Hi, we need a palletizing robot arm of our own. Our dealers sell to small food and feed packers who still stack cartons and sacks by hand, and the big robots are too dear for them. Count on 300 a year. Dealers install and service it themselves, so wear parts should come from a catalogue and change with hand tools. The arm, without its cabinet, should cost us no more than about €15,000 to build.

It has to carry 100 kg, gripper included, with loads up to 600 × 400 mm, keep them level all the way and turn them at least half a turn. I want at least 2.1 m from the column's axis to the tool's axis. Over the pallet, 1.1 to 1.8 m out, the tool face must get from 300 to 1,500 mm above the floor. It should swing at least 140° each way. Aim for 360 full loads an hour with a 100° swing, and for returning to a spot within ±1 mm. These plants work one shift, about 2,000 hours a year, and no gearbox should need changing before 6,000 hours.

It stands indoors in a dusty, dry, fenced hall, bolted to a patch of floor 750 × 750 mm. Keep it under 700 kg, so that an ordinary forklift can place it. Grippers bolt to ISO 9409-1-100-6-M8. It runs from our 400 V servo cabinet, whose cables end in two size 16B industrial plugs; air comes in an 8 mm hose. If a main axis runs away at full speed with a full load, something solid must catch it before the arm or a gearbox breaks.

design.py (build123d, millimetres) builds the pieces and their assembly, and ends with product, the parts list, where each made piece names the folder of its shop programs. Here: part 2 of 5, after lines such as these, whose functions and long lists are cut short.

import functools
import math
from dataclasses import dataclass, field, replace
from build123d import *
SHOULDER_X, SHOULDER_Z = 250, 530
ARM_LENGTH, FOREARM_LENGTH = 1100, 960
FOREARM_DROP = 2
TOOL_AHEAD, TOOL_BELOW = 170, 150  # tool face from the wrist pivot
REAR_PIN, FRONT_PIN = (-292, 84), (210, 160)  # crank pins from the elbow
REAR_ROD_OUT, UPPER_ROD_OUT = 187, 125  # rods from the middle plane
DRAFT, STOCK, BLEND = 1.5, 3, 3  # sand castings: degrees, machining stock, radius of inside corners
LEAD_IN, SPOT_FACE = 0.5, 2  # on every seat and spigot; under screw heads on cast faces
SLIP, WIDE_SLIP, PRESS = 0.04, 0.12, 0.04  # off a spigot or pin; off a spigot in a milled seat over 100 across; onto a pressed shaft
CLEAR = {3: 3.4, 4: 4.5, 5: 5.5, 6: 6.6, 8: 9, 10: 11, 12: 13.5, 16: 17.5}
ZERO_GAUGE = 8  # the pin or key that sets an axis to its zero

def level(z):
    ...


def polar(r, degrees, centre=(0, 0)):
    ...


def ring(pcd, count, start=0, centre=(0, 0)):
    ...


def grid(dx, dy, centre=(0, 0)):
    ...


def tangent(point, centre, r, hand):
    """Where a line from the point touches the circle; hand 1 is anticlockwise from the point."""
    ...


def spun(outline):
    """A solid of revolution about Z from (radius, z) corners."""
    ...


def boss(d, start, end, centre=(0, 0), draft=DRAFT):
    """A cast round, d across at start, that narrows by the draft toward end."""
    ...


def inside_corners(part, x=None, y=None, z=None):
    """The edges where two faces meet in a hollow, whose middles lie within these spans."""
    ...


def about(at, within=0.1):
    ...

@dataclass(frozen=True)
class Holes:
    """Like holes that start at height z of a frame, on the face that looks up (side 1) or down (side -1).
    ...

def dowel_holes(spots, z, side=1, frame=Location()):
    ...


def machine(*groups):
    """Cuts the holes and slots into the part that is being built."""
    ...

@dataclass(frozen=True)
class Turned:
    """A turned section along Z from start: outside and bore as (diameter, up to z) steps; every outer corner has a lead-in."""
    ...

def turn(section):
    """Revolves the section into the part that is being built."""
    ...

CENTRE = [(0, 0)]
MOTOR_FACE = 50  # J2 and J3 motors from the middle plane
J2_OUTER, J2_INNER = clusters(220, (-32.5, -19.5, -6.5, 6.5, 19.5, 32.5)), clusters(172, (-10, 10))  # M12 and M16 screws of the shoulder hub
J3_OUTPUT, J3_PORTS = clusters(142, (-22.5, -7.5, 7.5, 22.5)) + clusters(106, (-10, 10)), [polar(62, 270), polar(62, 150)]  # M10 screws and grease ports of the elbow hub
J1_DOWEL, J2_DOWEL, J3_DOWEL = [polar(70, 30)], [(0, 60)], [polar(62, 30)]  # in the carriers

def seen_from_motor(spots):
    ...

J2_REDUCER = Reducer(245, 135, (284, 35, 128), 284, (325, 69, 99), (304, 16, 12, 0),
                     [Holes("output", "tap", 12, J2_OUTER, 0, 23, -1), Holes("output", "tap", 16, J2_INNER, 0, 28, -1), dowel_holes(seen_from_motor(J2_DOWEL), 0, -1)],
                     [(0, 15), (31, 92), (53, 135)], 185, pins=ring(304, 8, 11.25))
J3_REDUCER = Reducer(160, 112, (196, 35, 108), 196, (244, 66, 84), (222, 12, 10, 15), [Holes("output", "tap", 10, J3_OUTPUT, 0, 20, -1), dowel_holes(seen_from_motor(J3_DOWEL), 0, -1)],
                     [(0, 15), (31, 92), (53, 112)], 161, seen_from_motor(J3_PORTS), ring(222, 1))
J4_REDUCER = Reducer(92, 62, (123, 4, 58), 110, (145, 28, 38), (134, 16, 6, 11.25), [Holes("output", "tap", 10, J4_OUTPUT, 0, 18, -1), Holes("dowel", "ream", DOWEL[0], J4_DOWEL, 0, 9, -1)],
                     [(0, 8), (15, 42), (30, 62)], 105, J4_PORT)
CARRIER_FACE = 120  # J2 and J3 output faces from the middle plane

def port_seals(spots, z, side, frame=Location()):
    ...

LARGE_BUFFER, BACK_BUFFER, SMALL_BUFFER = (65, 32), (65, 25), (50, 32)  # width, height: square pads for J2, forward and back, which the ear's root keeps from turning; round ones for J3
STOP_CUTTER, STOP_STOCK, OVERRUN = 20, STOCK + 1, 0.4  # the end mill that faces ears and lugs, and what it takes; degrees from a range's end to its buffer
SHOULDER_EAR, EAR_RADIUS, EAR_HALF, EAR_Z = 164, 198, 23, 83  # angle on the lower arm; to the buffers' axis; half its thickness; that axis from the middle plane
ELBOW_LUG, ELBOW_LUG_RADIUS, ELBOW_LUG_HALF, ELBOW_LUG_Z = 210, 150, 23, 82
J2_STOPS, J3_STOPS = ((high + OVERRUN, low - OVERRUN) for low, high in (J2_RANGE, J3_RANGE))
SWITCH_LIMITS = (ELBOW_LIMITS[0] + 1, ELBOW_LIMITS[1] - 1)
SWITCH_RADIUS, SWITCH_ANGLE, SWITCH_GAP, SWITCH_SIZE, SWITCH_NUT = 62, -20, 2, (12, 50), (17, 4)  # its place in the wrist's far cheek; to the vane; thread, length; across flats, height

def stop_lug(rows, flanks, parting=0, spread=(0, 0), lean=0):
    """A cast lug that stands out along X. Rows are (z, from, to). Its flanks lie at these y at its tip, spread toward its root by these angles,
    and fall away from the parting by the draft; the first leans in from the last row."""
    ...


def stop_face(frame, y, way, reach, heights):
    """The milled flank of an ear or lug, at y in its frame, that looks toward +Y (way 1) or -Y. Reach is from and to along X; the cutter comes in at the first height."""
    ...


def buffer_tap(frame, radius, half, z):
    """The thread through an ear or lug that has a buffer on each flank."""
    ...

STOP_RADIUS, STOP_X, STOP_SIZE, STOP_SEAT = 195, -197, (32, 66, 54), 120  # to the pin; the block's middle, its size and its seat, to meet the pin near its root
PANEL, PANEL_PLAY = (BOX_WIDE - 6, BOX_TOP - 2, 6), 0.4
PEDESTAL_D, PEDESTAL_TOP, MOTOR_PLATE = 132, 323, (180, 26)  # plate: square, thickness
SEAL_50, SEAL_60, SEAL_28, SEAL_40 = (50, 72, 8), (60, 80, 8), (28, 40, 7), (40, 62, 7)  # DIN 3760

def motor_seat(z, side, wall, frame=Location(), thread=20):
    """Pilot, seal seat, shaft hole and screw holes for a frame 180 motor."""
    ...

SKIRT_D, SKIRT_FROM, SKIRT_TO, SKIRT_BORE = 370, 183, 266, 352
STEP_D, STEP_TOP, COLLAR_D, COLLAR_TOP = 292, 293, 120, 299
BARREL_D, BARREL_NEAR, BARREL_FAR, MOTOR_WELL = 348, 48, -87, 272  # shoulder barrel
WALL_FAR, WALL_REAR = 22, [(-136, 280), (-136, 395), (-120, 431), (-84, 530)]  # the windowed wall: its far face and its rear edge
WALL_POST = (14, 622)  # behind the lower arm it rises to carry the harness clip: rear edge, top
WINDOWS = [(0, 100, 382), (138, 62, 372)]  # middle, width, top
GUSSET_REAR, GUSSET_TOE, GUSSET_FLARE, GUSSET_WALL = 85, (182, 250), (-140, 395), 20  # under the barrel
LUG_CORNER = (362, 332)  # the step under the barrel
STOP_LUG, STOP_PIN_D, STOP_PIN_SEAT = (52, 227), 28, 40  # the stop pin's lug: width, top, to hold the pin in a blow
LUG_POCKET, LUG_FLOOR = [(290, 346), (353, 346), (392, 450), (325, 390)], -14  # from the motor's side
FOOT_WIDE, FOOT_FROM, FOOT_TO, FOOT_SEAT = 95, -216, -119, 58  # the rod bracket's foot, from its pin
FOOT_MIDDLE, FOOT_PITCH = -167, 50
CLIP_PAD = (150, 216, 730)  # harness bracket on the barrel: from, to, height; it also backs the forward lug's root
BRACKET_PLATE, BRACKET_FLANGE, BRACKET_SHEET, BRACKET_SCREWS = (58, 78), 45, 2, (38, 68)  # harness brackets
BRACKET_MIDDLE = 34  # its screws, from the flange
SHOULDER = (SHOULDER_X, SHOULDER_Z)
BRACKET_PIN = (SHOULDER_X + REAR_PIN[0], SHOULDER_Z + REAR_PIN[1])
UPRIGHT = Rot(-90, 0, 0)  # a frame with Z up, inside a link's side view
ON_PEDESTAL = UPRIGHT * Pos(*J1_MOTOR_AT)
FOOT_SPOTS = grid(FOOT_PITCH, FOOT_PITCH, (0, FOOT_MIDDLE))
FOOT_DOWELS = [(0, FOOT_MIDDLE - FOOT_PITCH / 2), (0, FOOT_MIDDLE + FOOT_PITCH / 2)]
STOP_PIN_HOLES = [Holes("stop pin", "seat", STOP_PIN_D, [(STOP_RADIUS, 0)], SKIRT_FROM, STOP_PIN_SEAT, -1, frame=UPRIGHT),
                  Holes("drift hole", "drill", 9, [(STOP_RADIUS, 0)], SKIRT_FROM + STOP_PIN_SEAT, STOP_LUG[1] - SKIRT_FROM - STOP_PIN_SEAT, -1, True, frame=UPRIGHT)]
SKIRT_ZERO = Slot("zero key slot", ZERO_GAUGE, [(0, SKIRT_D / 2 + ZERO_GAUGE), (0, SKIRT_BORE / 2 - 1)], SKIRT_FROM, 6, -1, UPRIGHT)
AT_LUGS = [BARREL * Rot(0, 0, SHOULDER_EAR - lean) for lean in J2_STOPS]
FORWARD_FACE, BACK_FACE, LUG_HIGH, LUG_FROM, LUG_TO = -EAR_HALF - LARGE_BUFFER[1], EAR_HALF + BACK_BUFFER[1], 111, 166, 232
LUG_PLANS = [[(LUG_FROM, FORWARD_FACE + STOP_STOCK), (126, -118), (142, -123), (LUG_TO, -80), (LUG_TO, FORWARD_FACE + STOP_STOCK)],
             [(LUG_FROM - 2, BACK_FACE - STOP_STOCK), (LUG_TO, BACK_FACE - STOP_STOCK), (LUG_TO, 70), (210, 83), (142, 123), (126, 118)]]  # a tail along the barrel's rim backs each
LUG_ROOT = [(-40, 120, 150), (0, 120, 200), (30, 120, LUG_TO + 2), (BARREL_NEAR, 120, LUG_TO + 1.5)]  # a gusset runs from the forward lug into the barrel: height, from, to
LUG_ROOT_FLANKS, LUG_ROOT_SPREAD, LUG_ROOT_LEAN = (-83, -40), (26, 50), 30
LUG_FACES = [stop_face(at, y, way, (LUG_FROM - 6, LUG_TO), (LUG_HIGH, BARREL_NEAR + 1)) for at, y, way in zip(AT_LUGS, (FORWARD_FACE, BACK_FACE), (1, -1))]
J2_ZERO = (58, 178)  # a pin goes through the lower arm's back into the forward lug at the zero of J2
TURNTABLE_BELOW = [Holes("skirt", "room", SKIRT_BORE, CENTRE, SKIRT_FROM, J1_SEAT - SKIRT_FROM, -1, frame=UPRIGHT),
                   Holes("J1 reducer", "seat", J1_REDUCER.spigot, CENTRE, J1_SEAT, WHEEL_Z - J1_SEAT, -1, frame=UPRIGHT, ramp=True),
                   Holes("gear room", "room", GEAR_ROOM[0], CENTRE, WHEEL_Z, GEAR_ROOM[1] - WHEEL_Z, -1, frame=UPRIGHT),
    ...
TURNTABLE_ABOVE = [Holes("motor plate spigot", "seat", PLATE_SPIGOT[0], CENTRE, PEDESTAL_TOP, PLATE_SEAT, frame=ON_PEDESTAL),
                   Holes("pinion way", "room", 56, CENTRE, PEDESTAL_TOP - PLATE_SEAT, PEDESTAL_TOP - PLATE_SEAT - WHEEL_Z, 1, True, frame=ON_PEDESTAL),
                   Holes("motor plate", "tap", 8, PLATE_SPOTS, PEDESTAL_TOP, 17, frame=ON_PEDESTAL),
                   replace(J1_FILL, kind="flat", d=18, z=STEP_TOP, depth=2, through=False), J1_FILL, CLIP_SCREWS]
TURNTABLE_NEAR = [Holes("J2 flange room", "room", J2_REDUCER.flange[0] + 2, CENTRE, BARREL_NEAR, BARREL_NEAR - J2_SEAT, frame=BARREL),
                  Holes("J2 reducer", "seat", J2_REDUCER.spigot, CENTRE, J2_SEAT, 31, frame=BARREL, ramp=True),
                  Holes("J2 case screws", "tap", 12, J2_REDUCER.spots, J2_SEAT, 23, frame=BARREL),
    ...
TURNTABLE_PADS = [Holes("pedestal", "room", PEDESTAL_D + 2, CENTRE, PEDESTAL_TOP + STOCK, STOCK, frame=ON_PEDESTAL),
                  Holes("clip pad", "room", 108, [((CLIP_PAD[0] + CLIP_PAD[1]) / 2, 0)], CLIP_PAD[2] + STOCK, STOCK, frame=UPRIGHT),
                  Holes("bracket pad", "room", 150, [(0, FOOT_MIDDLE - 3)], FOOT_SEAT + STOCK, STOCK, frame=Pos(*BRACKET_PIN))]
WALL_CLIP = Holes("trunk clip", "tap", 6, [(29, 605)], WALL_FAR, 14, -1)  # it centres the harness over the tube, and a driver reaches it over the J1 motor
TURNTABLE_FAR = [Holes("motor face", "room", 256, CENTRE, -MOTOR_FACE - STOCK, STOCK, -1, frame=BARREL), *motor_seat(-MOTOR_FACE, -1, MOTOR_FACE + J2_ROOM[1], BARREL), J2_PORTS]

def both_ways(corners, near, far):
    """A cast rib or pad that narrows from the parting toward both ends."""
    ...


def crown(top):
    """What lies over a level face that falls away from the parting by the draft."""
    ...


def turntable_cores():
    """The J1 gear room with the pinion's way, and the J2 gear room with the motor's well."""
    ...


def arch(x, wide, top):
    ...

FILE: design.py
@functools.cache
def turntable_body():
    radius = BARREL_D / 2
    touch = tangent(GUSSET_TOE, SHOULDER, radius, 1)
    with BuildPart(mode=Mode.PRIVATE) as wall:
        with BuildSketch(level(WALL_FAR)):
            Polygon(*WALL_REAR[::-1], (120, WALL_REAR[0][1]), (120, WALL_POST[1]), WALL_POST, (WALL_POST[0], WALL_REAR[-1][1]), align=None)
        extrude(amount=BARREL_NEAR - WALL_FAR, taper=DRAFT)
        with BuildSketch(level(BARREL_NEAR)):  # pad for the rod bracket
            with Locations((BRACKET_PIN[0], BRACKET_PIN[1] + FOOT_MIDDLE - 3)):
                RectangleRounded(FOOT_WIDE + 2, FOOT_TO - FOOT_FROM + 6, 5)
        extrude(amount=FOOT_SEAT + STOCK - BARREL_NEAR, taper=DRAFT)
    with BuildPart(mode=Mode.PRIVATE) as barrel:
        with BuildSketch(mode=Mode.PRIVATE) as outline:
            with BuildLine():
                back = (GUSSET_REAR, SHOULDER_Z - math.sqrt(radius**2 - (SHOULDER_X - GUSSET_REAR) ** 2))
                Polyline(back, (GUSSET_REAR, GUSSET_TOE[1]), GUSSET_TOE, touch)
                ThreePointArc(touch, polar(radius, 90, SHOULDER), back)
            make_face()
        extrude(outline.sketch, BARREL_NEAR, taper=1)
        extrude(outline.sketch, GUSSET_FLARE[0], taper=1)
        with BuildSketch(Plane.YZ):  # the far side flares toward the skirt
            Polygon((GUSSET_TOE[1], GUSSET_FLARE[0]), (GUSSET_TOE[1], -200), (750, -200), (750, BARREL_FAR), (GUSSET_FLARE[1], BARREL_FAR), align=None)
        extrude(amount=500, mode=Mode.SUBTRACT)
        add(both_ways([(270, LUG_CORNER[1]), LUG_CORNER, tangent(LUG_CORNER, SHOULDER, radius - 2.5, 1), (300, 440)], BARREL_NEAR - 5, BARREL_FAR + 2))
        half = BRACKET_PLATE[1] / 2 + 3
        add(both_ways([(CLIP_PAD[0], 650), (CLIP_PAD[1], 650), (CLIP_PAD[1], CLIP_PAD[2] + STOCK), (CLIP_PAD[0], CLIP_PAD[2] + STOCK)], half, -half))
        with BuildSketch(level(BARREL_FAR - 30)) as pocket:
            Polygon(*LUG_POCKET, align=None)
            fillet(pocket.vertices(), 5)
        extrude(amount=LUG_FLOOR - BARREL_FAR + 30, mode=Mode.SUBTRACT)
        with BuildSketch(level(WALL_FAR)):  # the gusset is hollow
            lift = GUSSET_WALL * math.dist(GUSSET_TOE, touch) / (touch[0] - GUSSET_TOE[0])
            slope = (touch[1] - GUSSET_TOE[1]) / (touch[0] - GUSSET_TOE[0])
            Polygon((60, STEP_TOP + 1), (GUSSET_TOE[0] + (STEP_TOP + 1 - GUSSET_TOE[1] - lift) / slope, STEP_TOP + 1), (touch[0], touch[1] + lift), (60, 520), align=None)
            with Locations(SHOULDER):
                Circle(radius + 1, mode=Mode.SUBTRACT)
        extrude(amount=BARREL_FAR + GUSSET_WALL - WALL_FAR, mode=Mode.SUBTRACT)
    with BuildPart() as table:
        add(UPRIGHT * boss(SKIRT_D, SKIRT_FROM - STOCK, SKIRT_TO + 1, draft=0) - crown(SKIRT_TO))
        add(UPRIGHT * boss(STEP_D, GUSSET_TOE[1], STEP_TOP + 1, draft=0) - crown(STEP_TOP))
        with BuildSketch(Plane.XZ.offset(STOCK - SKIRT_FROM)):  # lug for the stop pin
            with Locations((STOP_RADIUS - 10, 0)):
                SlotOverall(STOP_LUG[0] + 20, STOP_LUG[0])
        extrude(amount=SKIRT_FROM - STOCK - STOP_LUG[1])
        add(barrel.part)
        add(wall.part)
        for window in WINDOWS:
            extrude(arch(*window), BARREL_NEAR - WALL_FAR + 2, mode=Mode.SUBTRACT)
        add(UPRIGHT * boss(COLLAR_D, SKIRT_TO, COLLAR_TOP))
        add(ON_PEDESTAL * boss(PEDESTAL_D, GUSSET_TOE[1], PEDESTAL_TOP + STOCK))
        for spans in ({"y": about(SKIRT_TO, 4), "z": (100, 200)}, {"y": (SKIRT_FROM, STOP_LUG[1] + 1)}, {"x": (-100, 50), "y": (WINDOWS[0][2], SHOULDER_Z), "z": about(BARREL_NEAR)},
                      {"y": (660, CLIP_PAD[2])}, {"z": about(LUG_FLOOR)}, {"z": about(BARREL_FAR + GUSSET_WALL)}, {"x": (GUSSET_REAR - 15, 300), "z": about(WALL_FAR)}, {"x": (275, 300), "y": about(LUG_CORNER[1], 3)}):
            fillet(inside_corners(table.part, **spans), BLEND)  # step, stop lug, bracket pad, clip pad, pocket, gusset, lug
        add(AT_LUGS[0] * stop_lug(LUG_ROOT, LUG_ROOT_FLANKS, 0, LUG_ROOT_SPREAD, LUG_ROOT_LEAN))
        for at, plan in zip(AT_LUGS, LUG_PLANS):
            with BuildSketch(at * Pos(0, 0, BARREL_NEAR)):
                Polygon(*plan, align=None)
            extrude(amount=LUG_HIGH - BARREL_NEAR, taper=DRAFT)
        extrude(arch(*WINDOWS[1]), LUG_HIGH - WALL_FAR + 2, mode=Mode.SUBTRACT)  # the back lug leaves the window free
    return table.part


def make_turntable():
    with BuildPart() as table:
        add(turntable_body())
        add(turntable_cores(), mode=Mode.SUBTRACT)
        split(bisect_by=Plane.XZ.offset(-SKIRT_FROM), keep=Keep.BOTTOM)
        machine(*TURNTABLE_PADS, *TURNTABLE_BELOW, *TURNTABLE_ABOVE, *TURNTABLE_NEAR, *TURNTABLE_FAR, *STOP_PIN_HOLES, *LUG_FACES, SKIRT_ZERO, WALL_CLIP)
    return table.part


# The stop pin is pressed to the floor of its seat, and meets the block on the base 1 degree past each end of J1's range
STOP_PIN = Turned(-29, [(STOP_PIN_D + PRESS, STOP_PIN_SEAT)], edge=1.5)
J1_STOP = 180 - math.degrees(math.asin((STOP_SIZE[1] + STOP_PIN.outside[0][0]) / 2 / STOP_RADIUS))


def make_stop_pin():
    return turned_piece(STOP_PIN)


# ---------------------------------------------------------------- rod bracket (from its pin)
PIN_D, PIN_BOSS, PIN_SEAT = 30, 68, 25  # rod pins
FOOT_FACE, NECK_WIDE, BRACKET_BOSS, BRACKET_RECESS, BRACKET_RIM = 90, 60, (86, 140), 3, 5
FOOT_HEADS = FOOT_FACE - BRACKET_RECESS - 13
BRACKET_NEAR = [Holes("pin seat", "seat", PIN_D, CENTRE, BRACKET_BOSS[1], PIN_SEAT + 1),
                Holes("pin screw", "tap", 12, CENTRE, BRACKET_BOSS[1] - PIN_SEAT - 1, BRACKET_BOSS[1] - PIN_SEAT - 1 - BRACKET_BOSS[0], 1, True),
                Holes("screw heads", "flat", 20, FOOT_SPOTS, FOOT_FACE - BRACKET_RECESS, 13),
                Holes("screws", "drill", CLEAR[12], FOOT_SPOTS, FOOT_HEADS, FOOT_HEADS - FOOT_SEAT, 1, True),
                Holes("dowels", "ream", 10, FOOT_DOWELS, FOOT_FACE - BRACKET_RECESS, FOOT_FACE - BRACKET_RECESS - FOOT_SEAT, 1, True)]


def bracket_outline(inset=0):
    wide, neck = FOOT_WIDE / 2 + 1 - inset, NECK_WIDE / 2 + 2 - inset
    with BuildSketch() as outline:
        Polygon((-wide, FOOT_FROM + inset), (wide, FOOT_FROM + inset), (wide, FOOT_TO), (neck, -10), (-neck, -10), (-wide, FOOT_TO), align=None)
        fillet(outline.vertices().group_by(Axis.Y)[0], 4)
    return outline.sketch


def bracket_flank(lower=0):
    """The bracket seen from the front, as a slab: it leans out toward the rod."""
    corners = [(FOOT_FROM - 5, FOOT_SEAT - STOCK), (FOOT_TO, FOOT_SEAT - STOCK), (FOOT_TO + 10, FOOT_SEAT + 4), (-30, BRACKET_BOSS[0] + 3), (0, BRACKET_BOSS[0] + 3),
               (0, BRACKET_BOSS[1] - 4 - lower), (-30, BRACKET_BOSS[1] - 4 - lower), (FOOT_TO - 5, FOOT_FACE - lower), (FOOT_FROM - 5, FOOT_FACE - lower)]
    return Solid.extrude(Face(Wire.make_polygon([(-60, y, z) for y, z in corners])), (120, 0, 0))


@functools.cache
def rod_bracket_casting():
    with BuildPart(mode=Mode.PRIVATE) as recess:
        extrude(Pos(0, 0, FOOT_SEAT) * bracket_outline(BRACKET_RIM + 3), 90, taper=-DRAFT)
        add(bracket_flank(BRACKET_RECESS), mode=Mode.SUBTRACT)
    with BuildPart() as bracket:
        extrude(Pos(0, 0, FOOT_SEAT - STOCK) * bracket_outline(), 90, taper=DRAFT)
        add(bracket_flank(), mode=Mode.INTERSECT)
        add(recess.part, mode=Mode.SUBTRACT)
        add(boss(PIN_BOSS + 1, BRACKET_BOSS[0], BRACKET_BOSS[1] + STOCK))
        fillet(inside_corners(bracket.part, y=(FOOT_FROM, -PIN_BOSS / 2 - 1)), 2)
    return bracket.part


def make_rod_bracket():
    with BuildPart() as bracket:
        add(rod_bracket_casting())
        split(bisect_by=level(FOOT_SEAT))
        split(bisect_by=level(BRACKET_BOSS[1]), keep=Keep.BOTTOM)
        machine(*BRACKET_NEAR)
    return bracket.part


# ---------------------------------------------------------------- lower arm (from the shoulder axis)
ELBOW = (0, ARM_LENGTH)
ARM_HUBS = (148, 118)  # radii at shoulder and elbow
ARM_WAIST = [(104, 135), (200, 118), (296, 106), (425, 96), (585, 91), (713, 94), (841, 104), (970, 115)]  # height, half width
ARM_RELIEF = {200: 10, 296: 16, 425: 6}  # height, depth, to pass the rod's bracket and eye when the back buffer is spent
HUB_LEAN = {0: 11, 104: 4, 970: 3, ARM_LENGTH: 5}  # height, degrees: the rear flanks of both hubs lean in, to pass the rear rod when a buffer of J2 is spent
ELBOW_FLAT, ELBOW_FLAT_ANGLES, ELBOW_FLAT_FROM = 107, (24, 50), 25  # the elbow hub is flatter where the upper rod passes it: radius, between which angles, from how far under the axis
ARM_HUB_BACK, ARM_BACK, ARM_EDGE, ARM_FRONT, ARM_FLAT, ARM_WALL = 86, 116, 215, 235, 52, 12  # faces from the middle plane; half the flat's width
ARM_SLOPES = [[(-150, 177), (0, 199), (250, 236)], [(830, 236), (1100, 189), (1220, 153)]]  # the face falls away toward both ends
SHOULDER_OPENING = (124, [(60, 117), (127, 97), (203, 55)])  # radius; height, half width
ELBOW_OPENING = (100, [(-80, 95), (-146, 81), (-200, 54)])
SHOULDER_FLOOR, SCREW_PAD, PAD_LENS, CENTRE_BOSS, ELBOW_FLOOR = 150, 166, (88, 80, 37), (50, 156), 148  # lens: radius to its middle, half length, half width
ARM_WINDOWS, ARM_WINDOW, GLAND_PLATE = (400, 874), (72, 100), (104, 132, 3)  # harness windows in the back
AXLE_PILOT, AXLE_FLANGE = (50, 4), (176, 16)  # diameter, length
GLAND_SPOTS = grid(GLAND_PLATE[0] - 16, GLAND_PLATE[1] - 16)
GLAND_SEAT = ARM_BACK - 2
J3_PLUGS = Holes("grease ports", "tap", 10, J3_PORTS, ELBOW_FLOOR, ELBOW_FLOOR - CARRIER_FACE, 1, True, 1, Pos(*ELBOW))
J3_PORT_SEALS = port_seals(J3_PORTS, CARRIER_FACE, -1, Pos(*ELBOW))
GLAND_SCREWS = Holes("gland plates", "tap", 6, [(x, y + t) for t in ARM_WINDOWS for x, y in GLAND_SPOTS], GLAND_SEAT, ARM_WALL + 2, -1, True)
# The ear of J2, with a buffer on each flank, and the two ears of J3, each in the frame of the forearm's lug as its buffer lands: folded, then stretched; their tips stand out a little beside the hubs
AT_EAR, AT_ELBOW_EARS = Rot(0, 0, SHOULDER_EAR), [Pos(*ELBOW) * Rot(0, 0, ELBOW_LUG - fold) for fold in J3_STOPS]
EAR_ROWS = [(52, 166, 230), (86, 165, 231), (90, 135, 231.5), (ARM_BACK, 135, 232)]  # height, from, to
EAR_ROOT, EAR_SPREAD = [(ARM_BACK, 120, 232), (ARM_BACK + 10, 120, 226), (164, 120, 140)], 18  # it flares out over the lugs, into the hub
ELBOW_EAR_ROWS = [(59, 118, 175), (86, 117, 176), (90, 40, 176.5), (ARM_BACK, 40, 177), (145, 40, 90)]
ELBOW_EAR_FACE, ELBOW_EAR_THICK, ELBOW_EAR_SPREAD = ELBOW_LUG_HALF + SMALL_BUFFER[1], 25, 12
EAR_FACES = [*(stop_face(AT_EAR, way * EAR_HALF, way, (EAR_ROWS[0][1] - 1, EAR_ROWS[-1][2]), (EAR_ROWS[0][0], ARM_BACK)) for way in (-1, 1)),
             *(stop_face(at, way * ELBOW_EAR_FACE, -way, (ELBOW_EAR_ROWS[0][1] + 4, ELBOW_EAR_ROWS[0][2]), (ELBOW_EAR_ROWS[0][0], ARM_BACK - 6)) for at, way in zip(AT_ELBOW_EARS, (-1, 1)))]
EAR_TAP = buffer_tap(AT_EAR, EAR_RADIUS, EAR_HALF, EAR_Z)
J3_ZERO, GAUGE_PITCH = (0, -ELBOW_LUG_RADIUS), 46  # from the elbow: a gauge is screwed to the arm's back, and its pin goes on into the forearm's lug when J3 stands at -60
HUB_FACES = [Holes("hub face", "room", 2 * r + 4, [centre], ARM_HUB_BACK - STOCK, STOCK, -1) for r, centre in zip(ARM_HUBS, ((0, 0), ELBOW))]
ARM_DOWELS = [dowel_holes(J2_DOWEL, CARRIER_FACE, -1), dowel_holes(J3_DOWEL, CARRIER_FACE, -1, Pos(*ELBOW))]
ARM_FAR = [Holes("J2 carrier", "seat", J2_REDUCER.carrier, CENTRE, ARM_HUB_BACK, CARRIER_FACE - ARM_HUB_BACK, -1),
           Holes("J3 carrier", "seat", J3_REDUCER.carrier, [ELBOW], ARM_HUB_BACK, CARRIER_FACE - ARM_HUB_BACK, -1),
           Holes("axle pilot", "seat", AXLE_PILOT[0], [ELBOW], CARRIER_FACE, ELBOW_FLOOR - CARRIER_FACE, -1, True),
           Holes("J2 outer screws", "drill", CLEAR[12], J2_OUTER, CARRIER_FACE, SCREW_PAD - CARRIER_FACE, -1, True),
           Holes("J2 inner screws", "drill", CLEAR[16], J2_INNER, CARRIER_FACE, SCREW_PAD - CARRIER_FACE, -1, True),
           Holes("J3 screws", "drill", CLEAR[10], J3_OUTPUT, CARRIER_FACE, ELBOW_FLOOR - CARRIER_FACE, -1, True, frame=Pos(*ELBOW)), J3_PORT_SEALS, GLAND_SCREWS, *ARM_DOWELS,
           Holes("zero pins", "ream", ZERO_GAUGE, [J2_ZERO, (J3_ZERO[0], ARM_LENGTH + J3_ZERO[1])], ARM_BACK, ARM_WALL, -1, True),
           Holes("zero gauge", "tap", 8, [(way * GAUGE_PITCH / 2, J3_ZERO[1]) for way in (-1, 1)], ARM_BACK, ARM_WALL, -1, True, frame=Pos(*ELBOW))]
ARM_NEAR = [Holes("J2 outer heads", "flat", 20, J2_OUTER, SCREW_PAD + 1.5, 1.5), Holes("J2 inner heads", "flat", 26, J2_INNER, SCREW_PAD + 1.5, 1.5),
            Holes("axle face", "room", AXLE_FLANGE[0] + 4, [ELBOW], ELBOW_FLOOR + STOCK, STOCK), Holes("axle pilot", "seat", AXLE_PILOT[0], [ELBOW], ELBOW_FLOOR, AXLE_PILOT[1]), J3_PLUGS,
            Holes("hose clips", "tap", 6, grid(34, 590, (0, ARM_LENGTH / 2)), ARM_FRONT, ARM_WALL + 3, 1, True)]
ARM_FLANK = [Holes("lifting eye", "tap", 10, [(-160, t)], wide, ARM_WALL + 4, 1, True, frame=Rot(0, 90, 0)) for t, wide in ((200, 118), (900, 110))]


def elbow_flat(start, heading, z, flat, top):
    """The elbow hub's outline from a point on its front, over the flatter part, to its top."""
    points = [start, *(polar(flat, a, ELBOW) for a in ELBOW_FLAT_ANGLES), polar(top, 90, ELBOW)]
    return Edge.make_spline([(*point, z) for point in points], [(*polar(1, a + 90), 0) for a in (heading, *ELBOW_FLAT_ANGLES, 90)])


def arm_outline(z, inset=0.0, half=None):
    """Both hubs and the waisted flanks between them; with half, the straight strip of the face."""
    low, high, flat = 3 * [half] if half else (r - inset for r in (*ARM_HUBS, ELBOW_FLAT))
    relief = {} if half else ARM_RELIEF | {t: (z - ARM_BACK) * math.tan(math.radians(a)) for t, a in HUB_LEAN.items()}
    waist = [(low, 0), *((half or w - inset, t) for t, w in ARM_WAIST)]
    right = [(x, t, z) for x, t in (*waist, (high, ARM_LENGTH - ELBOW_FLAT_FROM))]
    left = [(relief.get(t, 0) - x, t, z) for x, t in ((high, ARM_LENGTH), *waist[::-1])]
    shift, nape = relief.get(0, 0) / 2, polar(high - relief.get(ARM_LENGTH, 0) / 2, 135, ELBOW)
    return Wire([Edge.make_spline(right, [(0, 1, 0), (0, 1, 0)]), elbow_flat(right[-1][:2], 0, z, flat, high),
                 Edge.make_three_point_arc((0, ARM_LENGTH + high, z), (*nape, z), left[0]),
                 Edge.make_spline(left, [(0, -1, 0), (0, -1, 0)]), Edge.make_three_point_arc(left[-1], (shift, shift - low, z), right[0])])


def elbow_boss(z):
    """The elbow hub's outline behind the arm's back."""
    inset = 0.5 + (ARM_BACK - z) * math.tan(math.radians(DRAFT))
    r, start = ARM_HUBS[1] - inset, -ELBOW_FLAT_ANGLES[0]
    return Wire([elbow_flat(polar(r, start, ELBOW), start, z, ELBOW_FLAT - inset, r), Edge.make_three_point_arc(*((*polar(r, a, ELBOW), z) for a in (90, 180, start)))])


def arm_opening(opening, centre, z):
    r, flank = opening
    way = math.copysign(1, flank[0][0])
    right = [(r, centre, z), *((w, centre + t, z) for t, w in flank)]
    left = [(-x, t, z) for x, t, z in right]
    flanks = [Edge.make_spline(side, [(0, way, 0), Vector(side[-1]) - Vector(side[-2])]) for side in (right, left)]
    return Face(Wire([*flanks, Edge.make_line(right[-1], left[-1]), Edge.make_three_point_arc(left[0], (0, centre - way * r, z), right[0])]))


def arm_side_draft(z):
    return (z - ARM_BACK) * math.tan(math.radians(1.1))


@functools.cache
def lower_arm_core():
    inner = ARM_BACK + ARM_WALL
    with BuildPart() as core:
        add(Solid.make_loft([arm_outline(inner, ARM_WALL + 4), arm_outline(inner + 4, ARM_WALL), arm_outline(ARM_EDGE - 9, ARM_WALL + 2), arm_outline(ARM_FRONT - ARM_WALL, half=ARM_FLAT - 4)], True))
        with BuildSketch(Plane.YZ):  # it follows the sloping face toward the ends
            Polygon((130, 100), (970, 100), (970, 196), (830, ARM_FRONT - ARM_WALL + 1), (250, ARM_FRONT - ARM_WALL + 1), (130, 203), align=None)
        extrude(amount=200, both=True, mode=Mode.INTERSECT)
        for opening, centre in ((SHOULDER_OPENING, 0), (ELBOW_OPENING, ARM_LENGTH)):
            extrude(arm_opening(opening, centre, inner + 1), ARM_FRONT + 20 - inner, dir=(0, 0, 1))
        add([boss(2 * ARM_HUBS[0] + 6, ARM_BACK, SHOULDER_FLOOR, draft=8), boss(214, ARM_BACK, ELBOW_FLOOR + STOCK, ELBOW, 5), boss(CENTRE_BOSS[0], SHOULDER_FLOOR, CENTRE_BOSS[1], draft=8)], mode=Mode.SUBTRACT)
        with BuildSketch(level(SHOULDER_FLOOR)):  # a lens-shaped pad under each cluster of screws
            middle, long, wide = PAD_LENS
            with BuildLine(mode=Mode.PRIVATE) as lens:
                ThreePointArc((middle + 4, -long), (middle + wide + 4, 0), (middle + 4, long))
                ThreePointArc((middle + 4, long), (middle - wide, 0), (middle + 4, -long))
            with PolarLocations(0, 3, 90):
                add(Face(lens.wire()))
        extrude(amount=SCREW_PAD + 1.5 - SHOULDER_FLOOR, dir=(0, 0, 1), mode=Mode.SUBTRACT)
        with BuildSketch(level(ARM_BACK - 25)):
            with Locations(*[(0, t) for t in ARM_WINDOWS]):
                RectangleRounded(*ARM_WINDOW, 10)
        extrude(amount=ARM_WALL + 35)
    return core.part


@functools.cache
def lower_arm_body():
    back = ARM_HUB_BACK - STOCK
    with BuildPart() as arm:
        add(Solid.make_loft([arm_outline(ARM_BACK), arm_outline(ARM_EDGE - 5, arm_side_draft(ARM_EDGE - 5)), arm_outline(ARM_EDGE, arm_side_draft(ARM_EDGE) + 3), arm_outline(ARM_FRONT, half=ARM_FLAT)], True))
        with BuildSketch(Plane.YZ):
            for slope in ARM_SLOPES:
                with BuildLine():
                    ThreePointArc(*slope)
                    Polyline(slope[0], (slope[0][0], 250), (slope[-1][0], 250), slope[-1])
                make_face()
        extrude(amount=200, both=True, mode=Mode.SUBTRACT)
        add([boss(2 * ARM_HUBS[0] - 1, ARM_BACK, back), Solid.make_loft([elbow_boss(ARM_BACK), elbow_boss(back)], True)])
        ear, face, rear = EAR_HALF + STOP_STOCK + 1, ELBOW_EAR_FACE - STOP_STOCK, ELBOW_EAR_FACE + ELBOW_EAR_THICK
        add([AT_EAR * stop_lug(rows, (-ear, ear), ARM_BACK, (spread, spread)) for rows, spread in ((EAR_ROWS, 0), (EAR_ROOT, EAR_SPREAD))])
        add([AT_ELBOW_EARS[0] * stop_lug(ELBOW_EAR_ROWS, (-rear, -face), ARM_BACK, (ELBOW_EAR_SPREAD, 0)),
             AT_ELBOW_EARS[1] * stop_lug(ELBOW_EAR_ROWS[:-1], (face, rear), ARM_BACK, (0, ELBOW_EAR_SPREAD))])
        with BuildSketch(level(ARM_BACK)):
            with Locations(*[(0, t) for t in ARM_WINDOWS]):
                RectangleRounded(GLAND_PLATE[0] + 4, GLAND_PLATE[1] + 4, 8)
        extrude(amount=GLAND_SEAT - STOCK - ARM_BACK, taper=5)
        add([boss(seat.d - 2 * STOCK, back, CARRIER_FACE - STOCK, seat.spots[0], 2) for seat in ARM_FAR[:2]], mode=Mode.SUBTRACT)
    return arm.part


def make_lower_arm():
    with BuildPart() as arm:
        add(lower_arm_body())
        add(lower_arm_core(), mode=Mode.SUBTRACT)
        with BuildSketch(level(GLAND_SEAT)):
            with Locations(*[(0, t) for t in ARM_WINDOWS]):
                Rectangle(GLAND_PLATE[0] + 10, GLAND_PLATE[1] + 10)
        extrude(amount=-STOCK, mode=Mode.SUBTRACT)
        machine(*HUB_FACES, *ARM_FAR, *ARM_NEAR, *ARM_FLANK, *EAR_FACES, EAR_TAP)
    return arm.part


GLAND_D, TRUNK_D, HARNESS_D, BRANCH_D, WRIST_LEADS_D = 50, 40, 28, 25, 18  # M50 glands; the sleeved bundles of eleven, seven, five and three lines


def gland_plate_blank():
    with BuildSketch() as blank:
        RectangleRounded(*GLAND_PLATE[:2], 8)
        Circle((GLAND_D + PANEL_PLAY) / 2, mode=Mode.SUBTRACT)
        with Locations(*GLAND_SPOTS):
            Circle(CLEAR[6] / 2, mode=Mode.SUBTRACT)
    return blank.sketch


def make_gland_plate():
    with BuildPart() as plate:
        extrude(gland_plate_blank(), GLAND_PLATE[2])
    return plate.part


# ---------------------------------------------------------------- forearm (from the elbow axis)
FOREARM_ROWS = [(0, 119, 55), (120, 106, 55), (240, 93, 54), (360, 81, 51), (480, 70, 48), (600, 61, 44), (720, 53, 41), (840, 47, 41), (FOREARM_LENGTH, 42, 41)]  # length, half depth, half width
FOREARM_WALL, FOREARM_CORNER, ROOT_D, ROOT_RELIEF = 8, 18, 244, 256
TIP = (FOREARM_LENGTH, 0)
PIVOT_BOSS, TIP_FACE = 86, 46
# Crank and wrist each turn on two taper roller bearings 32006, back to back: the cups lie against a shoulder in the housing, and one M12 screw clamps both cones on a spacer
BEARING, CUP_SHOULDER, CONE_SPACER_D = (30, 55, 17), 47, 38
SHIM = (30, 42, 0.5)  # DIN 988; at crank and wrist the pack is chosen to preload the bearings by 0.03
WRIST_CUP = 21  # backs of the cups from the middle plane
WRIST_CONE = WRIST_CUP + BEARING[2]
J3_SEAT = CARRIER_FACE - J3_REDUCER.flange[2]
J3_ROOM = (172, -20)
CABLE_HOLE, BRACKET_X, BRACKET_SEAT = (208, 50), 236, 57  # hole: place, diameter; the far side repeats the near one
COVER_ENDS, COVER_HALF, COVER_SEAT, COVER_THICK = (730, 885), (29.5, 20), 43, 2
COVER_PORTS = [(778, 25), (833, 20)]  # place, thread
PORT_WINDOW = (40, 32)  # each port has its own window, round under the first and oblong under the second; the web between them keeps the box closed against twist
COVER_SCREWS = [(x, way * y) for x, y in ((737, 23), (878, 14)) for way in (-1, 1)]
TOP_PAD = (390, 44, 87)  # middle, length, height
FOREARM_PADS = {"bracket pad": (BRACKET_SEAT, BRACKET_X - 4, BRACKET_X + 66), "cover pad": (COVER_SEAT, COVER_ENDS[0] - 3, COVER_ENDS[1] + 3),
                "wrist boss": (TIP_FACE, FOREARM_LENGTH - 46, FOREARM_LENGTH + 46)}  # face, from, to


AT_ELBOW_LUG = Rot(0, 0, FOREARM_DROP + ELBOW_LUG)  # the lug that carries both buffers of J3
ELBOW_LUG_HIGH = 107

ELBOW_LUG_ROWS = [(J3_SEAT + STOCK, 125, 177), (96, 126.5, 175.5), (ELBOW_LUG_HIGH + STOCK, 127, 154)]  # height, from, to
ELBOW_LUG_ROOT, ELBOW_LUG_SPREAD = [(-40, 100, 112), (0, 100, 179), (J3_SEAT + STOCK, 100, 178)], 20
ELBOW_LUG_FACES = [stop_face(AT_ELBOW_LUG, way * ELBOW_LUG_HALF, way, ELBOW_LUG_ROWS[0][1:], (ELBOW_LUG_HIGH, ELBOW_LUG_Z - SMALL_BUFFER[0] / 2 - 3)) for way in (-1, 1)]
ELBOW_LUG_TAP = buffer_tap(AT_ELBOW_LUG, ELBOW_LUG_RADIUS, ELBOW_LUG_HALF, ELBOW_LUG_Z)
# The switch sees a steel vane on the far wrist boss for as long as the forearm is within its limits
VANE_RADII, VANE_THICK, VANE_ENDS = (32.5, 72), 2, [SWITCH_ANGLE - up for up in SWITCH_LIMITS]
VANE_SPOTS = [polar(37.5, sum(VANE_ENDS) / 2 + a) for a in (-50, 0, 50)]
VANE_SCREWS = Holes("vane", "tap", 4, VANE_SPOTS, -TIP_FACE, 10, -1, frame=Pos(*TIP))
ROOT_CLIP = Holes("harness clip", "tap", 6, [(-108, 0)], -MOTOR_FACE, 14, -1)  # behind the J3 motor


def bearing_seats(face, cup, side, centre=(0, 0)):
    """From a face inward: a seal's seat, then a cup's."""
    floor = cup + side * (BEARING[2] + 0.5)
    return [Holes("pivot seal", "seat", SEAL_40[1], [centre], face, abs(face - floor), side), Holes("pivot bearing", "seat", BEARING[1], [centre], floor, abs(floor - cup), side)]


def forearm_sides(side):
    return [Holes("harness bracket", "tap", 5, grid(*BRACKET_SCREWS, (BRACKET_X + BRACKET_MIDDLE, 0)), side * BRACKET_SEAT, FOREARM_WALL + 5, side, True),
            Holes("cover", "tap", 4, COVER_SCREWS, side * COVER_SEAT, FOREARM_WALL + 4, side, True)]


TIP_SEATS = [bearing_seats(side * TIP_FACE, side * WRIST_CUP, side, TIP) for side in (1, -1)]
TIP_BORE = Holes("wrist bore", "room", CUP_SHOULDER, [TIP], WRIST_CUP, 2 * WRIST_CUP, 1, True)
J3_CASE_DOWEL = dowel_holes(seen_from_motor(J3_REDUCER.pins), J3_SEAT)
FOREARM_NEAR = [Holes("J3 flange face", "room", ROOT_D + 4, CENTRE, J3_SEAT + STOCK, STOCK), Holes("J3 reducer", "seat", J3_REDUCER.spigot, CENTRE, J3_SEAT, 28, ramp=True),
                Holes("J3 case screws", "tap", 10, J3_REDUCER.spots, J3_SEAT, 25), *forearm_sides(1), J3_CASE_DOWEL,
                Holes("zero pin", "ream", ZERO_GAUGE, [(ELBOW_LUG_RADIUS, 0)], ELBOW_LUG_HIGH, 10, frame=AT_ELBOW_LUG),
                Holes("hose clips", "tap", 5, [(229, 65)], 54.5, FOREARM_WALL + 1, 1, True), Holes("hose clips", "tap", 5, [(918, 24)], 41, 10)]
FOREARM_FAR = [Holes("motor face", "room", ROOT_D + 4, CENTRE, -MOTOR_FACE - STOCK, STOCK, -1), *motor_seat(-MOTOR_FACE, -1, MOTOR_FACE + J3_ROOM[1], thread=25), *forearm_sides(-1), ROOT_CLIP, VANE_SCREWS]
FOREARM_TOP = [Holes("valve bracket", "tap", 6, [(TOP_PAD[0] - 12, 0), (TOP_PAD[0] + 12, 0)], TOP_PAD[2], 9, frame=UPRIGHT)]


def forearm_section(x, deep, wide, wall):
    """A box section with round corners; top and bottom fall away from the parting by the draft."""
    deep, wide = deep - wall, wide - wall
    edge = deep - wide * math.tan(math.radians(2))
    with BuildSketch(Plane.YZ.offset(x)) as section:
        Polygon((deep, 0), (edge, wide), (-edge, wide), (-deep, 0), (-edge, -wide), (edge, -wide), align=None)
        fillet([v for v in section.vertices() if abs(v.Y) > 1], FOREARM_CORNER - wall)
    return section.sketch


def cover_outline(grow=0):
    (x0, x1), (h0, h1) = COVER_ENDS, COVER_HALF
    with BuildSketch() as outline:
        Polygon((x0 - grow, -h0 - grow), (x1 + grow, -h1 - grow), (x1 + grow, h1 + grow), (x0 - grow, h0 + grow), align=None)
        fillet(outline.vertices(), 2 + max(grow, 0))
    return outline.sketch


@functools.cache
def forearm_core():
    with BuildPart() as core:
        loft([forearm_section(*row, FOREARM_WALL) for row in FOREARM_ROWS])
        add([boss(ROOT_RELIEF + 20, -70, 70, draft=0), boss(PIVOT_BOSS + 24, -70, 70, TIP, 0)], mode=Mode.SUBTRACT)
        with BuildSketch():  # prints through the cable holes and the windows under the covers
            with Locations((CABLE_HOLE[0], 0)):
                Circle(CABLE_HOLE[1] / 2)
            (large, _), (small, _) = COVER_PORTS
            with Locations((large, 0)):
                Circle(PORT_WINDOW[0] / 2)
            with Locations((small, 0)):
                SlotOverall(*PORT_WINDOW)
        extrude(amount=BRACKET_SEAT + STOCK, both=True)
    return core.part


@functools.cache
def forearm_body():
    near, far = J3_SEAT + STOCK, -MOTOR_FACE - STOCK
    with BuildPart() as forearm:
        loft([forearm_section(*row, 0) for row in FOREARM_ROWS])
        add([boss(ROOT_RELIEF, z, 2 * z, draft=-20) for z in (near, far)], mode=Mode.SUBTRACT)
        for z in (near, far):
            add(boss(ROOT_D, 0, z))
        for side in (1, -1):
            add(boss(PIVOT_BOSS + 2, 0, side * (TIP_FACE + STOCK), TIP))
            with BuildSketch(level(side * (BRACKET_SEAT - 8))):
                with Locations((BRACKET_X + BRACKET_PLATE[0] / 2 + 1, 0)):
                    RectangleRounded(BRACKET_PLATE[0] + 4, BRACKET_PLATE[1] + 4, 4)
            extrude(amount=side * (8 + STOCK), taper=DRAFT)
            extrude(Pos(0, 0, side * (COVER_SEAT - 7)) * cover_outline(1), side * (7 + STOCK), taper=DRAFT)
        with BuildSketch():
            with Locations((TOP_PAD[0], TOP_PAD[2])):
                Rectangle(TOP_PAD[1], 14, align=(Align.CENTER, Align.MAX))
        extrude(amount=12, both=True, taper=DRAFT)
        half = ELBOW_LUG_HALF + STOP_STOCK + 2
        add([AT_ELBOW_LUG * stop_lug(rows, (-half, half), spread=(spread, spread)) for rows, spread in ((ELBOW_LUG_ROOT, ELBOW_LUG_SPREAD), (ELBOW_LUG_ROWS, 0))])
        spigot, room = J3_REDUCER.spigot / 2 - STOCK, J3_ROOM[0] / 2
        add(spun([(0, near), (spigot, near), (spigot - 1, J3_SEAT - 25), (room, J3_SEAT - 25), (room - 1, J3_ROOM[1]), (0, J3_ROOM[1])]), mode=Mode.SUBTRACT)
        fillet(inside_corners(forearm.part, (-room, room), (-room, room), about(J3_ROOM[1])), 2 * BLEND)
    return forearm.part


def make_forearm():
    with BuildPart() as forearm:
        add(forearm_body())
        add(forearm_core(), mode=Mode.SUBTRACT)
        split(bisect_by=level(ELBOW_LUG_HIGH), keep=Keep.BOTTOM)
        for side in (1, -1):
            for seat, start, end in FOREARM_PADS.values():
                with BuildSketch(level(side * seat)):
                    with Locations((start, 0)):
                        Rectangle(end - start, 100, align=(Align.MIN, Align.CENTER))
                extrude(amount=side * (STOCK + 1), mode=Mode.SUBTRACT)
        machine(*FOREARM_NEAR, *FOREARM_FAR, *FOREARM_TOP, *TIP_SEATS[0], *TIP_SEATS[1], TIP_BORE, *ELBOW_LUG_FACES, ELBOW_LUG_TAP)
    return forearm.part


def limit_vane_blank():
    (inner, outer), (start, end) = VANE_RADII, VANE_ENDS
    with BuildSketch() as blank:
        with BuildLine():
            for r in VANE_RADII:
                CenterArc((0, 0), r, start, end - start)
            for a in VANE_ENDS:
                Line(polar(inner, a), polar(outer, a))
        make_face()
        fillet(blank.vertices(), 2)
        with Locations(*VANE_SPOTS):
            Circle(CLEAR[4] / 2, mode=Mode.SUBTRACT)
    return blank.sketch


def make_limit_vane():
    with BuildPart() as vane:
        extrude(limit_vane_blank(), VANE_THICK)
    return vane.part


def forearm_cover_blank():
    with BuildSketch() as blank:
        add(cover_outline())
        for x, d in COVER_PORTS:
            with Locations((x, 0)):
                Circle((d + PANEL_PLAY) / 2, mode=Mode.SUBTRACT)
        with Locations(*COVER_SCREWS):
            Circle(CLEAR[4] / 2, mode=Mode.SUBTRACT)
    return Pos(-COVER_ENDS[0], 0) * blank.sketch


def make_forearm_cover():
    with BuildPart() as cover:
        extrude(forearm_cover_blank(), COVER_THICK)
    return cover.part


BRACKET_BEND = 2
FLANGE_HOLES, FLANGE_HOLE_Z = (-22, 22), 28  # for a P-clip
TIE_SLOTS, TIE_SPOTS = (4, 16), (-8, 8)  # for cable ties, between them


def make_harness_bracket():
    """The flange stands at x = 0; the foot lies along +X."""
    long, wide = BRACKET_PLATE
    with BuildPart() as bracket:
        with BuildSketch(Plane.XZ) as angle:
            Polygon((0, 0), (long, 0), (long, BRACKET_SHEET), (BRACKET_SHEET, BRACKET_SHEET), (BRACKET_SHEET, BRACKET_FLANGE), (0, BRACKET_FLANGE), align=None)
            fillet(angle.vertices().sort_by_distance((0, 0, 0))[0], BRACKET_BEND + BRACKET_SHEET)
            fillet(angle.vertices().sort_by_distance((BRACKET_SHEET, BRACKET_SHEET, 0))[0], BRACKET_BEND)
        extrude(amount=wide / 2, both=True)
        machine(Holes("foot", "drill", CLEAR[5], grid(*BRACKET_SCREWS, (BRACKET_MIDDLE, 0)), BRACKET_SHEET, BRACKET_SHEET, 1, True))
        with BuildSketch(Plane.YZ):
            with Locations(*[(y, FLANGE_HOLE_Z) for y in FLANGE_HOLES]):
                Circle(CLEAR[6] / 2)
            with Locations(*[(y, FLANGE_HOLE_Z) for y in TIE_SPOTS]):
                SlotOverall(TIE_SLOTS[1], TIE_SLOTS[0], rotation=90)
        extrude(amount=BRACKET_SHEET, mode=Mode.SUBTRACT)
    return bracket.part


# ---------------------------------------------------------------- bell crank (from the elbow axis)
BALL_WIDE, END_PLATE, CAP_THICK = 37, (38, 6), 6
WEB_MIDDLE, WEB_THICK, RIM_RADIUS, RIM_WIDE, HUB_RING = 237, 30, 660, 23, 66
SPOKE_LEAN, SPOKE_LONG, SPOKE_WIDE, WINDOW_CORNER = 12, 196, 46, 7
REAR_SPOKE, FRONT_SPOKE = [(-282, 62), (-163, 74), (-40, 12)], [(28, 10), (100, 100), (205, 137)]  # three points on the middle of each
CRANK_BACK, CRANK_FRONT, FRONT_BOSS_FACE, NOSE = 179, 269, 253, (40, 5)
REAR_NOSE, FRONT_NOSE = REAR_ROD_OUT + BALL_WIDE / 2, UPPER_ROD_OUT + BALL_WIDE / 2
CRANK_CUPS = (204, 234)  # backs of the two cups
CRANK_CONES = (CRANK_CUPS[0] - BEARING[2], CRANK_CUPS[1] + BEARING[2])
CAP_SPOTS, PIN_SPOTS = ring(70, 4), ring(52, 4)
FRONT_PIN_TURN = 25
CRANK_FACES = [Holes("front boss", "room", PIN_BOSS + 6, [FRONT_PIN], FRONT_BOSS_FACE + STOCK, STOCK),
               Holes("rear nose", "room", NOSE[0] + 6, [REAR_PIN], REAR_NOSE - STOCK, STOCK, -1), Holes("front nose", "room", NOSE[0] + 6, [FRONT_PIN], FRONT_NOSE - STOCK, STOCK, -1),
               Holes("hub's back", "room", PIVOT_BOSS + 6, CENTRE, CRANK_BACK - STOCK, STOCK, -1)]
CRANK_FAR = bearing_seats(CRANK_BACK, CRANK_CUPS[0], -1)
CRANK_NEAR = [Holes("pivot bearing", "seat", BEARING[1], CENTRE, CRANK_FRONT, CRANK_FRONT - CRANK_CUPS[1]),
              Holes("axle hole", "room", CUP_SHOULDER, CENTRE, CRANK_CUPS[1], CRANK_CUPS[1] - CRANK_CUPS[0], 1, True),
              Holes("rear pin", "seat", PIN_D, [REAR_PIN], CRANK_FRONT, CRANK_FRONT - REAR_NOSE, 1, True),
              Holes("front pin", "seat", PIN_D, [FRONT_PIN], FRONT_BOSS_FACE, FRONT_BOSS_FACE - FRONT_NOSE, 1, True),
              Holes("cap", "tap", 5, CAP_SPOTS, CRANK_FRONT, 12), Holes("rear pin flange", "tap", 5, ring(52, 4, 0, REAR_PIN), CRANK_FRONT, 12),
              Holes("front pin flange", "tap", 5, ring(52, 4, FRONT_PIN_TURN, FRONT_PIN), FRONT_BOSS_FACE, 12)]


def crank_rim():
    """Three points on the middle of the rim, whose outside touches both pin bosses."""
    half, reach = math.dist(REAR_PIN, FRONT_PIN) / 2, RIM_RADIUS - PIN_BOSS / 2 + 1
    slope = math.degrees(math.atan2(FRONT_PIN[1] - REAR_PIN[1], FRONT_PIN[0] - REAR_PIN[0]))
    centre = polar(math.sqrt(reach**2 - half**2), slope - 90, [(a + b) / 2 for a, b in zip(REAR_PIN, FRONT_PIN)])
    spread = math.degrees(math.asin(half / reach))
    return [polar(RIM_RADIUS - RIM_WIDE / 2, slope + 90 + a, centre) for a in (spread, 0, -spread)]


@functools.cache
def bell_crank_casting():
    with BuildPart() as crank:
        with BuildSketch() as web:
            Circle(HUB_RING)
            Polygon((0, 0), FRONT_SPOKE[1], (0, SPOKE_LONG), polar(SPOKE_LONG, 150), align=None, mode=Mode.INTERSECT)  # it fills between the spokes
            for bar in (crank_rim(), REAR_SPOKE, FRONT_SPOKE):
                SlotArc(Edge.make_three_point_arc(*bar), RIM_WIDE)
            Rectangle(SPOKE_WIDE, SPOKE_LONG, SPOKE_LEAN, (Align.CENTER, Align.MIN))
            Circle(PIVOT_BOSS / 2 - 6)
            with Locations(REAR_PIN, FRONT_PIN):
                Circle(PIN_BOSS / 2 - 6)
            fillet([corner for window in web.face().inner_wires() for corner in window.vertices()], WINDOW_CORNER)
        extrude(Pos(0, 0, WEB_MIDDLE) * web.sketch, WEB_THICK / 2, both=True, taper=2)
        fillet(crank.faces().filter_by(Axis.Z).edges(), BLEND)
        for d, centre, back, front in ((PIVOT_BOSS, (0, 0), CRANK_BACK - STOCK, CRANK_FRONT), (PIN_BOSS, REAR_PIN, REAR_NOSE + NOSE[1], CRANK_FRONT), (PIN_BOSS, FRONT_PIN, FRONT_NOSE + NOSE[1], FRONT_BOSS_FACE)):
            add([boss(d + 2, WEB_MIDDLE, back, centre, 1.1), boss(d + 2, WEB_MIDDLE, front + STOCK, centre, 1.1)])
        for centre, nose in ((REAR_PIN, REAR_NOSE), (FRONT_PIN, FRONT_NOSE)):
            add(boss(NOSE[0] + 2, nose + NOSE[1], nose - STOCK, centre, 5))
            fillet(inside_corners(crank.part, z=about(nose + NOSE[1])), 2)
        add(boss(CUP_SHOULDER - 2 * STOCK, CRANK_BACK - STOCK, CRANK_FRONT + STOCK, draft=0), mode=Mode.SUBTRACT)
    return crank.part


def make_bell_crank():
    with BuildPart() as crank:
        add(bell_crank_casting())
        split(bisect_by=level(CRANK_FRONT), keep=Keep.BOTTOM)
        machine(*CRANK_FACES, *CRANK_NEAR, *CRANK_FAR)
    return crank.part


AXLE_END = CRANK_CONES[1] - 1 - ELBOW_FLOOR
AXLE = Turned(-AXLE_PILOT[1], [(AXLE_PILOT[0] - SLIP, 0), (AXLE_FLANGE[0], AXLE_FLANGE[1]), (72, CRANK_BACK - 3 - ELBOW_FLOOR), (SEAL_40[0], CRANK_CONES[0] - ELBOW_FLOOR), (BEARING[0], AXLE_END)])
AXLE_HOLES = [Holes("carrier screws", "drill", CLEAR[10], J3_OUTPUT, 0, AXLE_FLANGE[1], -1, True), Holes("plug access", "drill", 16, J3_PORTS, 0, AXLE_FLANGE[1], -1, True)]
AXLE_TAP = Holes("end screw", "tap", 12, CENTRE, AXLE_END, 24)  # holds the bearings' inner rings
CRANK_GAP = CRANK_CUPS[1] - CRANK_CUPS[0] - SHIM[2]
CRANK_SPACER = Turned(0, [(CONE_SPACER_D, CRANK_GAP)], [(BEARING[0] + 0.1, CRANK_GAP)])
PLATE_RING = Turned(0, [END_PLATE], [(CLEAR[12], END_PLATE[1])])
CAP_HOLES = Holes("screws", "sink", CLEAR[5], CAP_SPOTS, CAP_THICK, CAP_THICK, 1, True)
PIN_HOLES = replace(CAP_HOLES, spots=PIN_SPOTS)


def cap_section(spigot):
    """A cap that closes a pivot's bore."""
    return Turned(-spigot, [(BEARING[1] - SLIP, 0), (PIVOT_BOSS, CAP_THICK)], [(47, 1), (0, CAP_THICK)])


def crank_pin_section(face, nose):
    """A pin whose flange closes the boss; it ends 1 short of the rod end's ball."""
    return Turned(nose - BALL_WIDE + 1 - face, [(PIN_D - 0.02, 0), (PIN_BOSS, CAP_THICK)])


def stud_section(face, rod):
    """A hollow pin with a collar, drawn against its boss by the screw that clamps the ball."""
    collar = rod - BALL_WIDE / 2 - face
    return Turned(-PIN_SEAT, [(PIN_D - 0.02, 0), (END_PLATE[0], collar), (PIN_D - 0.02, collar + BALL_WIDE - 1)], [(CLEAR[12], collar + BALL_WIDE - 1)])


def pin_tap(section):
    return Holes("end screw", "tap", 12, CENTRE, section.start, 24, -1)


CRANK_CAP = cap_section(12)
REAR_CRANK_PIN, FRONT_CRANK_PIN = crank_pin_section(CRANK_FRONT, REAR_NOSE), crank_pin_section(FRONT_BOSS_FACE, FRONT_NOSE)
BRACKET_STUD = stud_section(BRACKET_BOSS[1], REAR_ROD_OUT)


def turned_piece(section, *holes):
    with BuildPart() as piece:
        turn(section)
        machine(*holes)
    return piece.part


def make_crank_axle():
    return turned_piece(AXLE, *AXLE_HOLES, AXLE_TAP)


def make_crank_spacer():
    return turned_piece(CRANK_SPACER)


def make_crank_cap():
    return turned_piece(CRANK_CAP, CAP_HOLES)


def make_rear_crank_pin():
    return turned_piece(REAR_CRANK_PIN, PIN_HOLES, pin_tap(REAR_CRANK_PIN))


def make_front_crank_pin():
    return turned_piece(FRONT_CRANK_PIN, PIN_HOLES, pin_tap(FRONT_CRANK_PIN))


def make_bracket_pin():
    return turned_piece(BRACKET_STUD)


def make_end_plate():
    return turned_piece(PLATE_RING)


# Tie rods: M30 x 2, right-hand at the start and left-hand at the end. Turning a rod by its cross hole levels the flange, 4 mm a turn; a jam nut then locks each rod end.
ROD_D, ROD_WALL, ROD_PITCH, ROD_THREAD, ROD_ENGAGED = 30, 5, 2, 62, 40  # wall and thread
ROD_CHAMFER, TOMMY_HOLE, JAM_NUT = 1.5, 6, (46, 15)  # ISO 8675: across flats, height
EYE_D, EYE_WIDE, EYE_BALL, EYE_REACH, EYE_THREAD, EYE_SHANK = 70, 25, 50.8, 95, 51, 40
ROD_START = EYE_REACH - ROD_ENGAGED


def tie_rod(between_pins):
    long = between_pins - 2 * ROD_START
    with BuildPart() as rod:
        with BuildSketch():
            Circle(ROD_D / 2)
            Circle(ROD_D / 2 - ROD_WALL, mode=Mode.SUBTRACT)
        extrude(amount=long)
        chamfer(rod.edges().filter_by(GeomType.CIRCLE).group_by(SortBy.RADIUS)[-1], ROD_CHAMFER)
        with BuildSketch(Plane.YZ):
            with Locations((0, long / 2)):
                Circle(TOMMY_HOLE / 2)
        extrude(amount=ROD_D, both=True, mode=Mode.SUBTRACT)
    return rod.part


def make_rear_rod():
    return tie_rod(ARM_LENGTH)


def make_upper_rod():
    return tie_rod(FOREARM_LENGTH)


# ---------------------------------------------------------------- wrist (from its pivot)
RING_D, RING_BELOW, RING_TOP, RING_BORE, COLUMN_BORE, COLUMN_ROOF = 164, -80, -45, 120, 126, 120  # ring round J4, and the quarter column that rises from it
CHEEK_INNER, CHEEK_OUTER, CHEEK_FACE, CHEEK_HEEL = 52, 79, 81, (82, RING_BELOW)
HORN_BOSS, COLUMN_REAR, COLUMN_EDGE = (42, 103), 165, ((RING_TOP, 2), (135, 45))  # boss: from, to; the column's slanting front edge
STRUT_WINDOW = [(82, -29), (164, -29), (164, 86)]
J4_AXIS = Pos(TOOL_AHEAD, 0) * UPRIGHT
J4_FACE, J4_MOTOR_Y = -124, -38  # reducer's output face; motor's face
WRIST_BELOW = [Holes("adapter", "seat", RING_BORE, CENTRE, RING_BELOW, RING_TOP - RING_BELOW, -1, True, frame=J4_AXIS), Holes("J4 case screws", "tap", 6, J4_REDUCER.spots, RING_BELOW, 16, -1, frame=J4_AXIS),
               Holes("zero pin", "ream", ZERO_GAUGE, [(-72, 65)], RING_BELOW, 12, -1, frame=J4_AXIS)]  # a gauge joins the zero pin to the tool's dowel hole
WRIST_CLIP = Holes("clip for the J4 leads", "tap", 6, [(90, -48)], -CHEEK_OUTER, 14, -1)
SWITCH_SPOT, SWITCH_SEAT = [polar(SWITCH_RADIUS, SWITCH_ANGLE)], CHEEK_OUTER - SPOT_FACE
SWITCH_HOLES = [Holes("switch's nut", "flat", 22, SWITCH_SPOT, -CHEEK_OUTER, SPOT_FACE, -1), Holes("limit switch", "tap", SWITCH_SIZE[0], SWITCH_SPOT, -SWITCH_SEAT, SWITCH_SEAT - CHEEK_INNER, -1, True, 1)]
CAP_FACES = [Holes("cap face", "room", PIVOT_BOSS + 6, CENTRE, side * (CHEEK_FACE + STOCK), STOCK, side) for side in (1, -1)]
CHEEKS = [[Holes("shaft seat", "seat", BEARING[1], CENTRE, side * CHEEK_FACE, CHEEK_FACE - CHEEK_INNER, side, True), Holes("cap", "tap", 5, CAP_SPOTS, side * CHEEK_FACE, 12, side)] for side in (1, -1)]
HORN_HOLES = [Holes("pin seat", "seat", PIN_D, [FRONT_PIN], HORN_BOSS[1], PIN_SEAT + 1), Holes("pin screw", "tap", 12, [FRONT_PIN], HORN_BOSS[1] - PIN_SEAT - 1, HORN_BOSS[1] - PIN_SEAT - 1 - HORN_BOSS[0], 1, True)]
HORN_STUD = stud_section(HORN_BOSS[1], UPPER_ROD_OUT)
WRIST_CAP = cap_section(2)
# The sleeve goes in first and backs the far cone; it floats in the far cheek, so the cheeks take no part in the preload.
# The shaft then slides in from the near side, ground to g6 as the load stands still on the cones, and its flange is that side's cap
JOURNAL = BEARING[0] - 0.02
WRIST_SHAFT = Turned(-58, [(JOURNAL, WRIST_CONE), (SEAL_40[0], CHEEK_INNER), (BEARING[1] - SLIP, CHEEK_FACE), (PIVOT_BOSS, CHEEK_FACE + CAP_THICK)], ramp=JOURNAL)
# Until the shaft comes, the forearm's bore holds the spacer by its belly, within 0.3 of the axis. A pocket in the spacer's far end holds the shims, and on them a ring that meets the far cone,
# within 0.8 of the axis; the shaft's lead-in catches 1.4
SPACER_NECK = 3
POCKET_RIM, POCKET_FLOOR = SPACER_NECK - WRIST_CUP, SPACER_NECK + 5 - WRIST_CUP
WRIST_SPACER = Turned(POCKET_RIM, [(CUP_SHOULDER - 0.6, WRIST_CUP - SPACER_NECK), (CONE_SPACER_D, WRIST_CUP)], [(SHIM[1] + 0.6, POCKET_FLOOR), (BEARING[0] + 0.1, WRIST_CUP)])
WRIST_RING = Turned(-WRIST_CUP, [(CONE_SPACER_D, POCKET_RIM), (SHIM[1], POCKET_FLOOR - SHIM[2])], [(BEARING[0] + 0.1, POCKET_FLOOR - SHIM[2])])
SHAFT_HOLES = replace(CAP_HOLES, z=WRIST_SHAFT.end)
WRIST_SLEEVE = Turned(WRIST_SHAFT.start - 10, [(BEARING[1] - SLIP, -CHEEK_INNER), (SEAL_40[0], -WRIST_CONE)], [(CLEAR[12], WRIST_SHAFT.start - 1), (JOURNAL + SLIP, -WRIST_CONE)])
ADAPTER_FROM = J4_FACE + J4_REDUCER.flange[2] - J4_MOTOR_Y
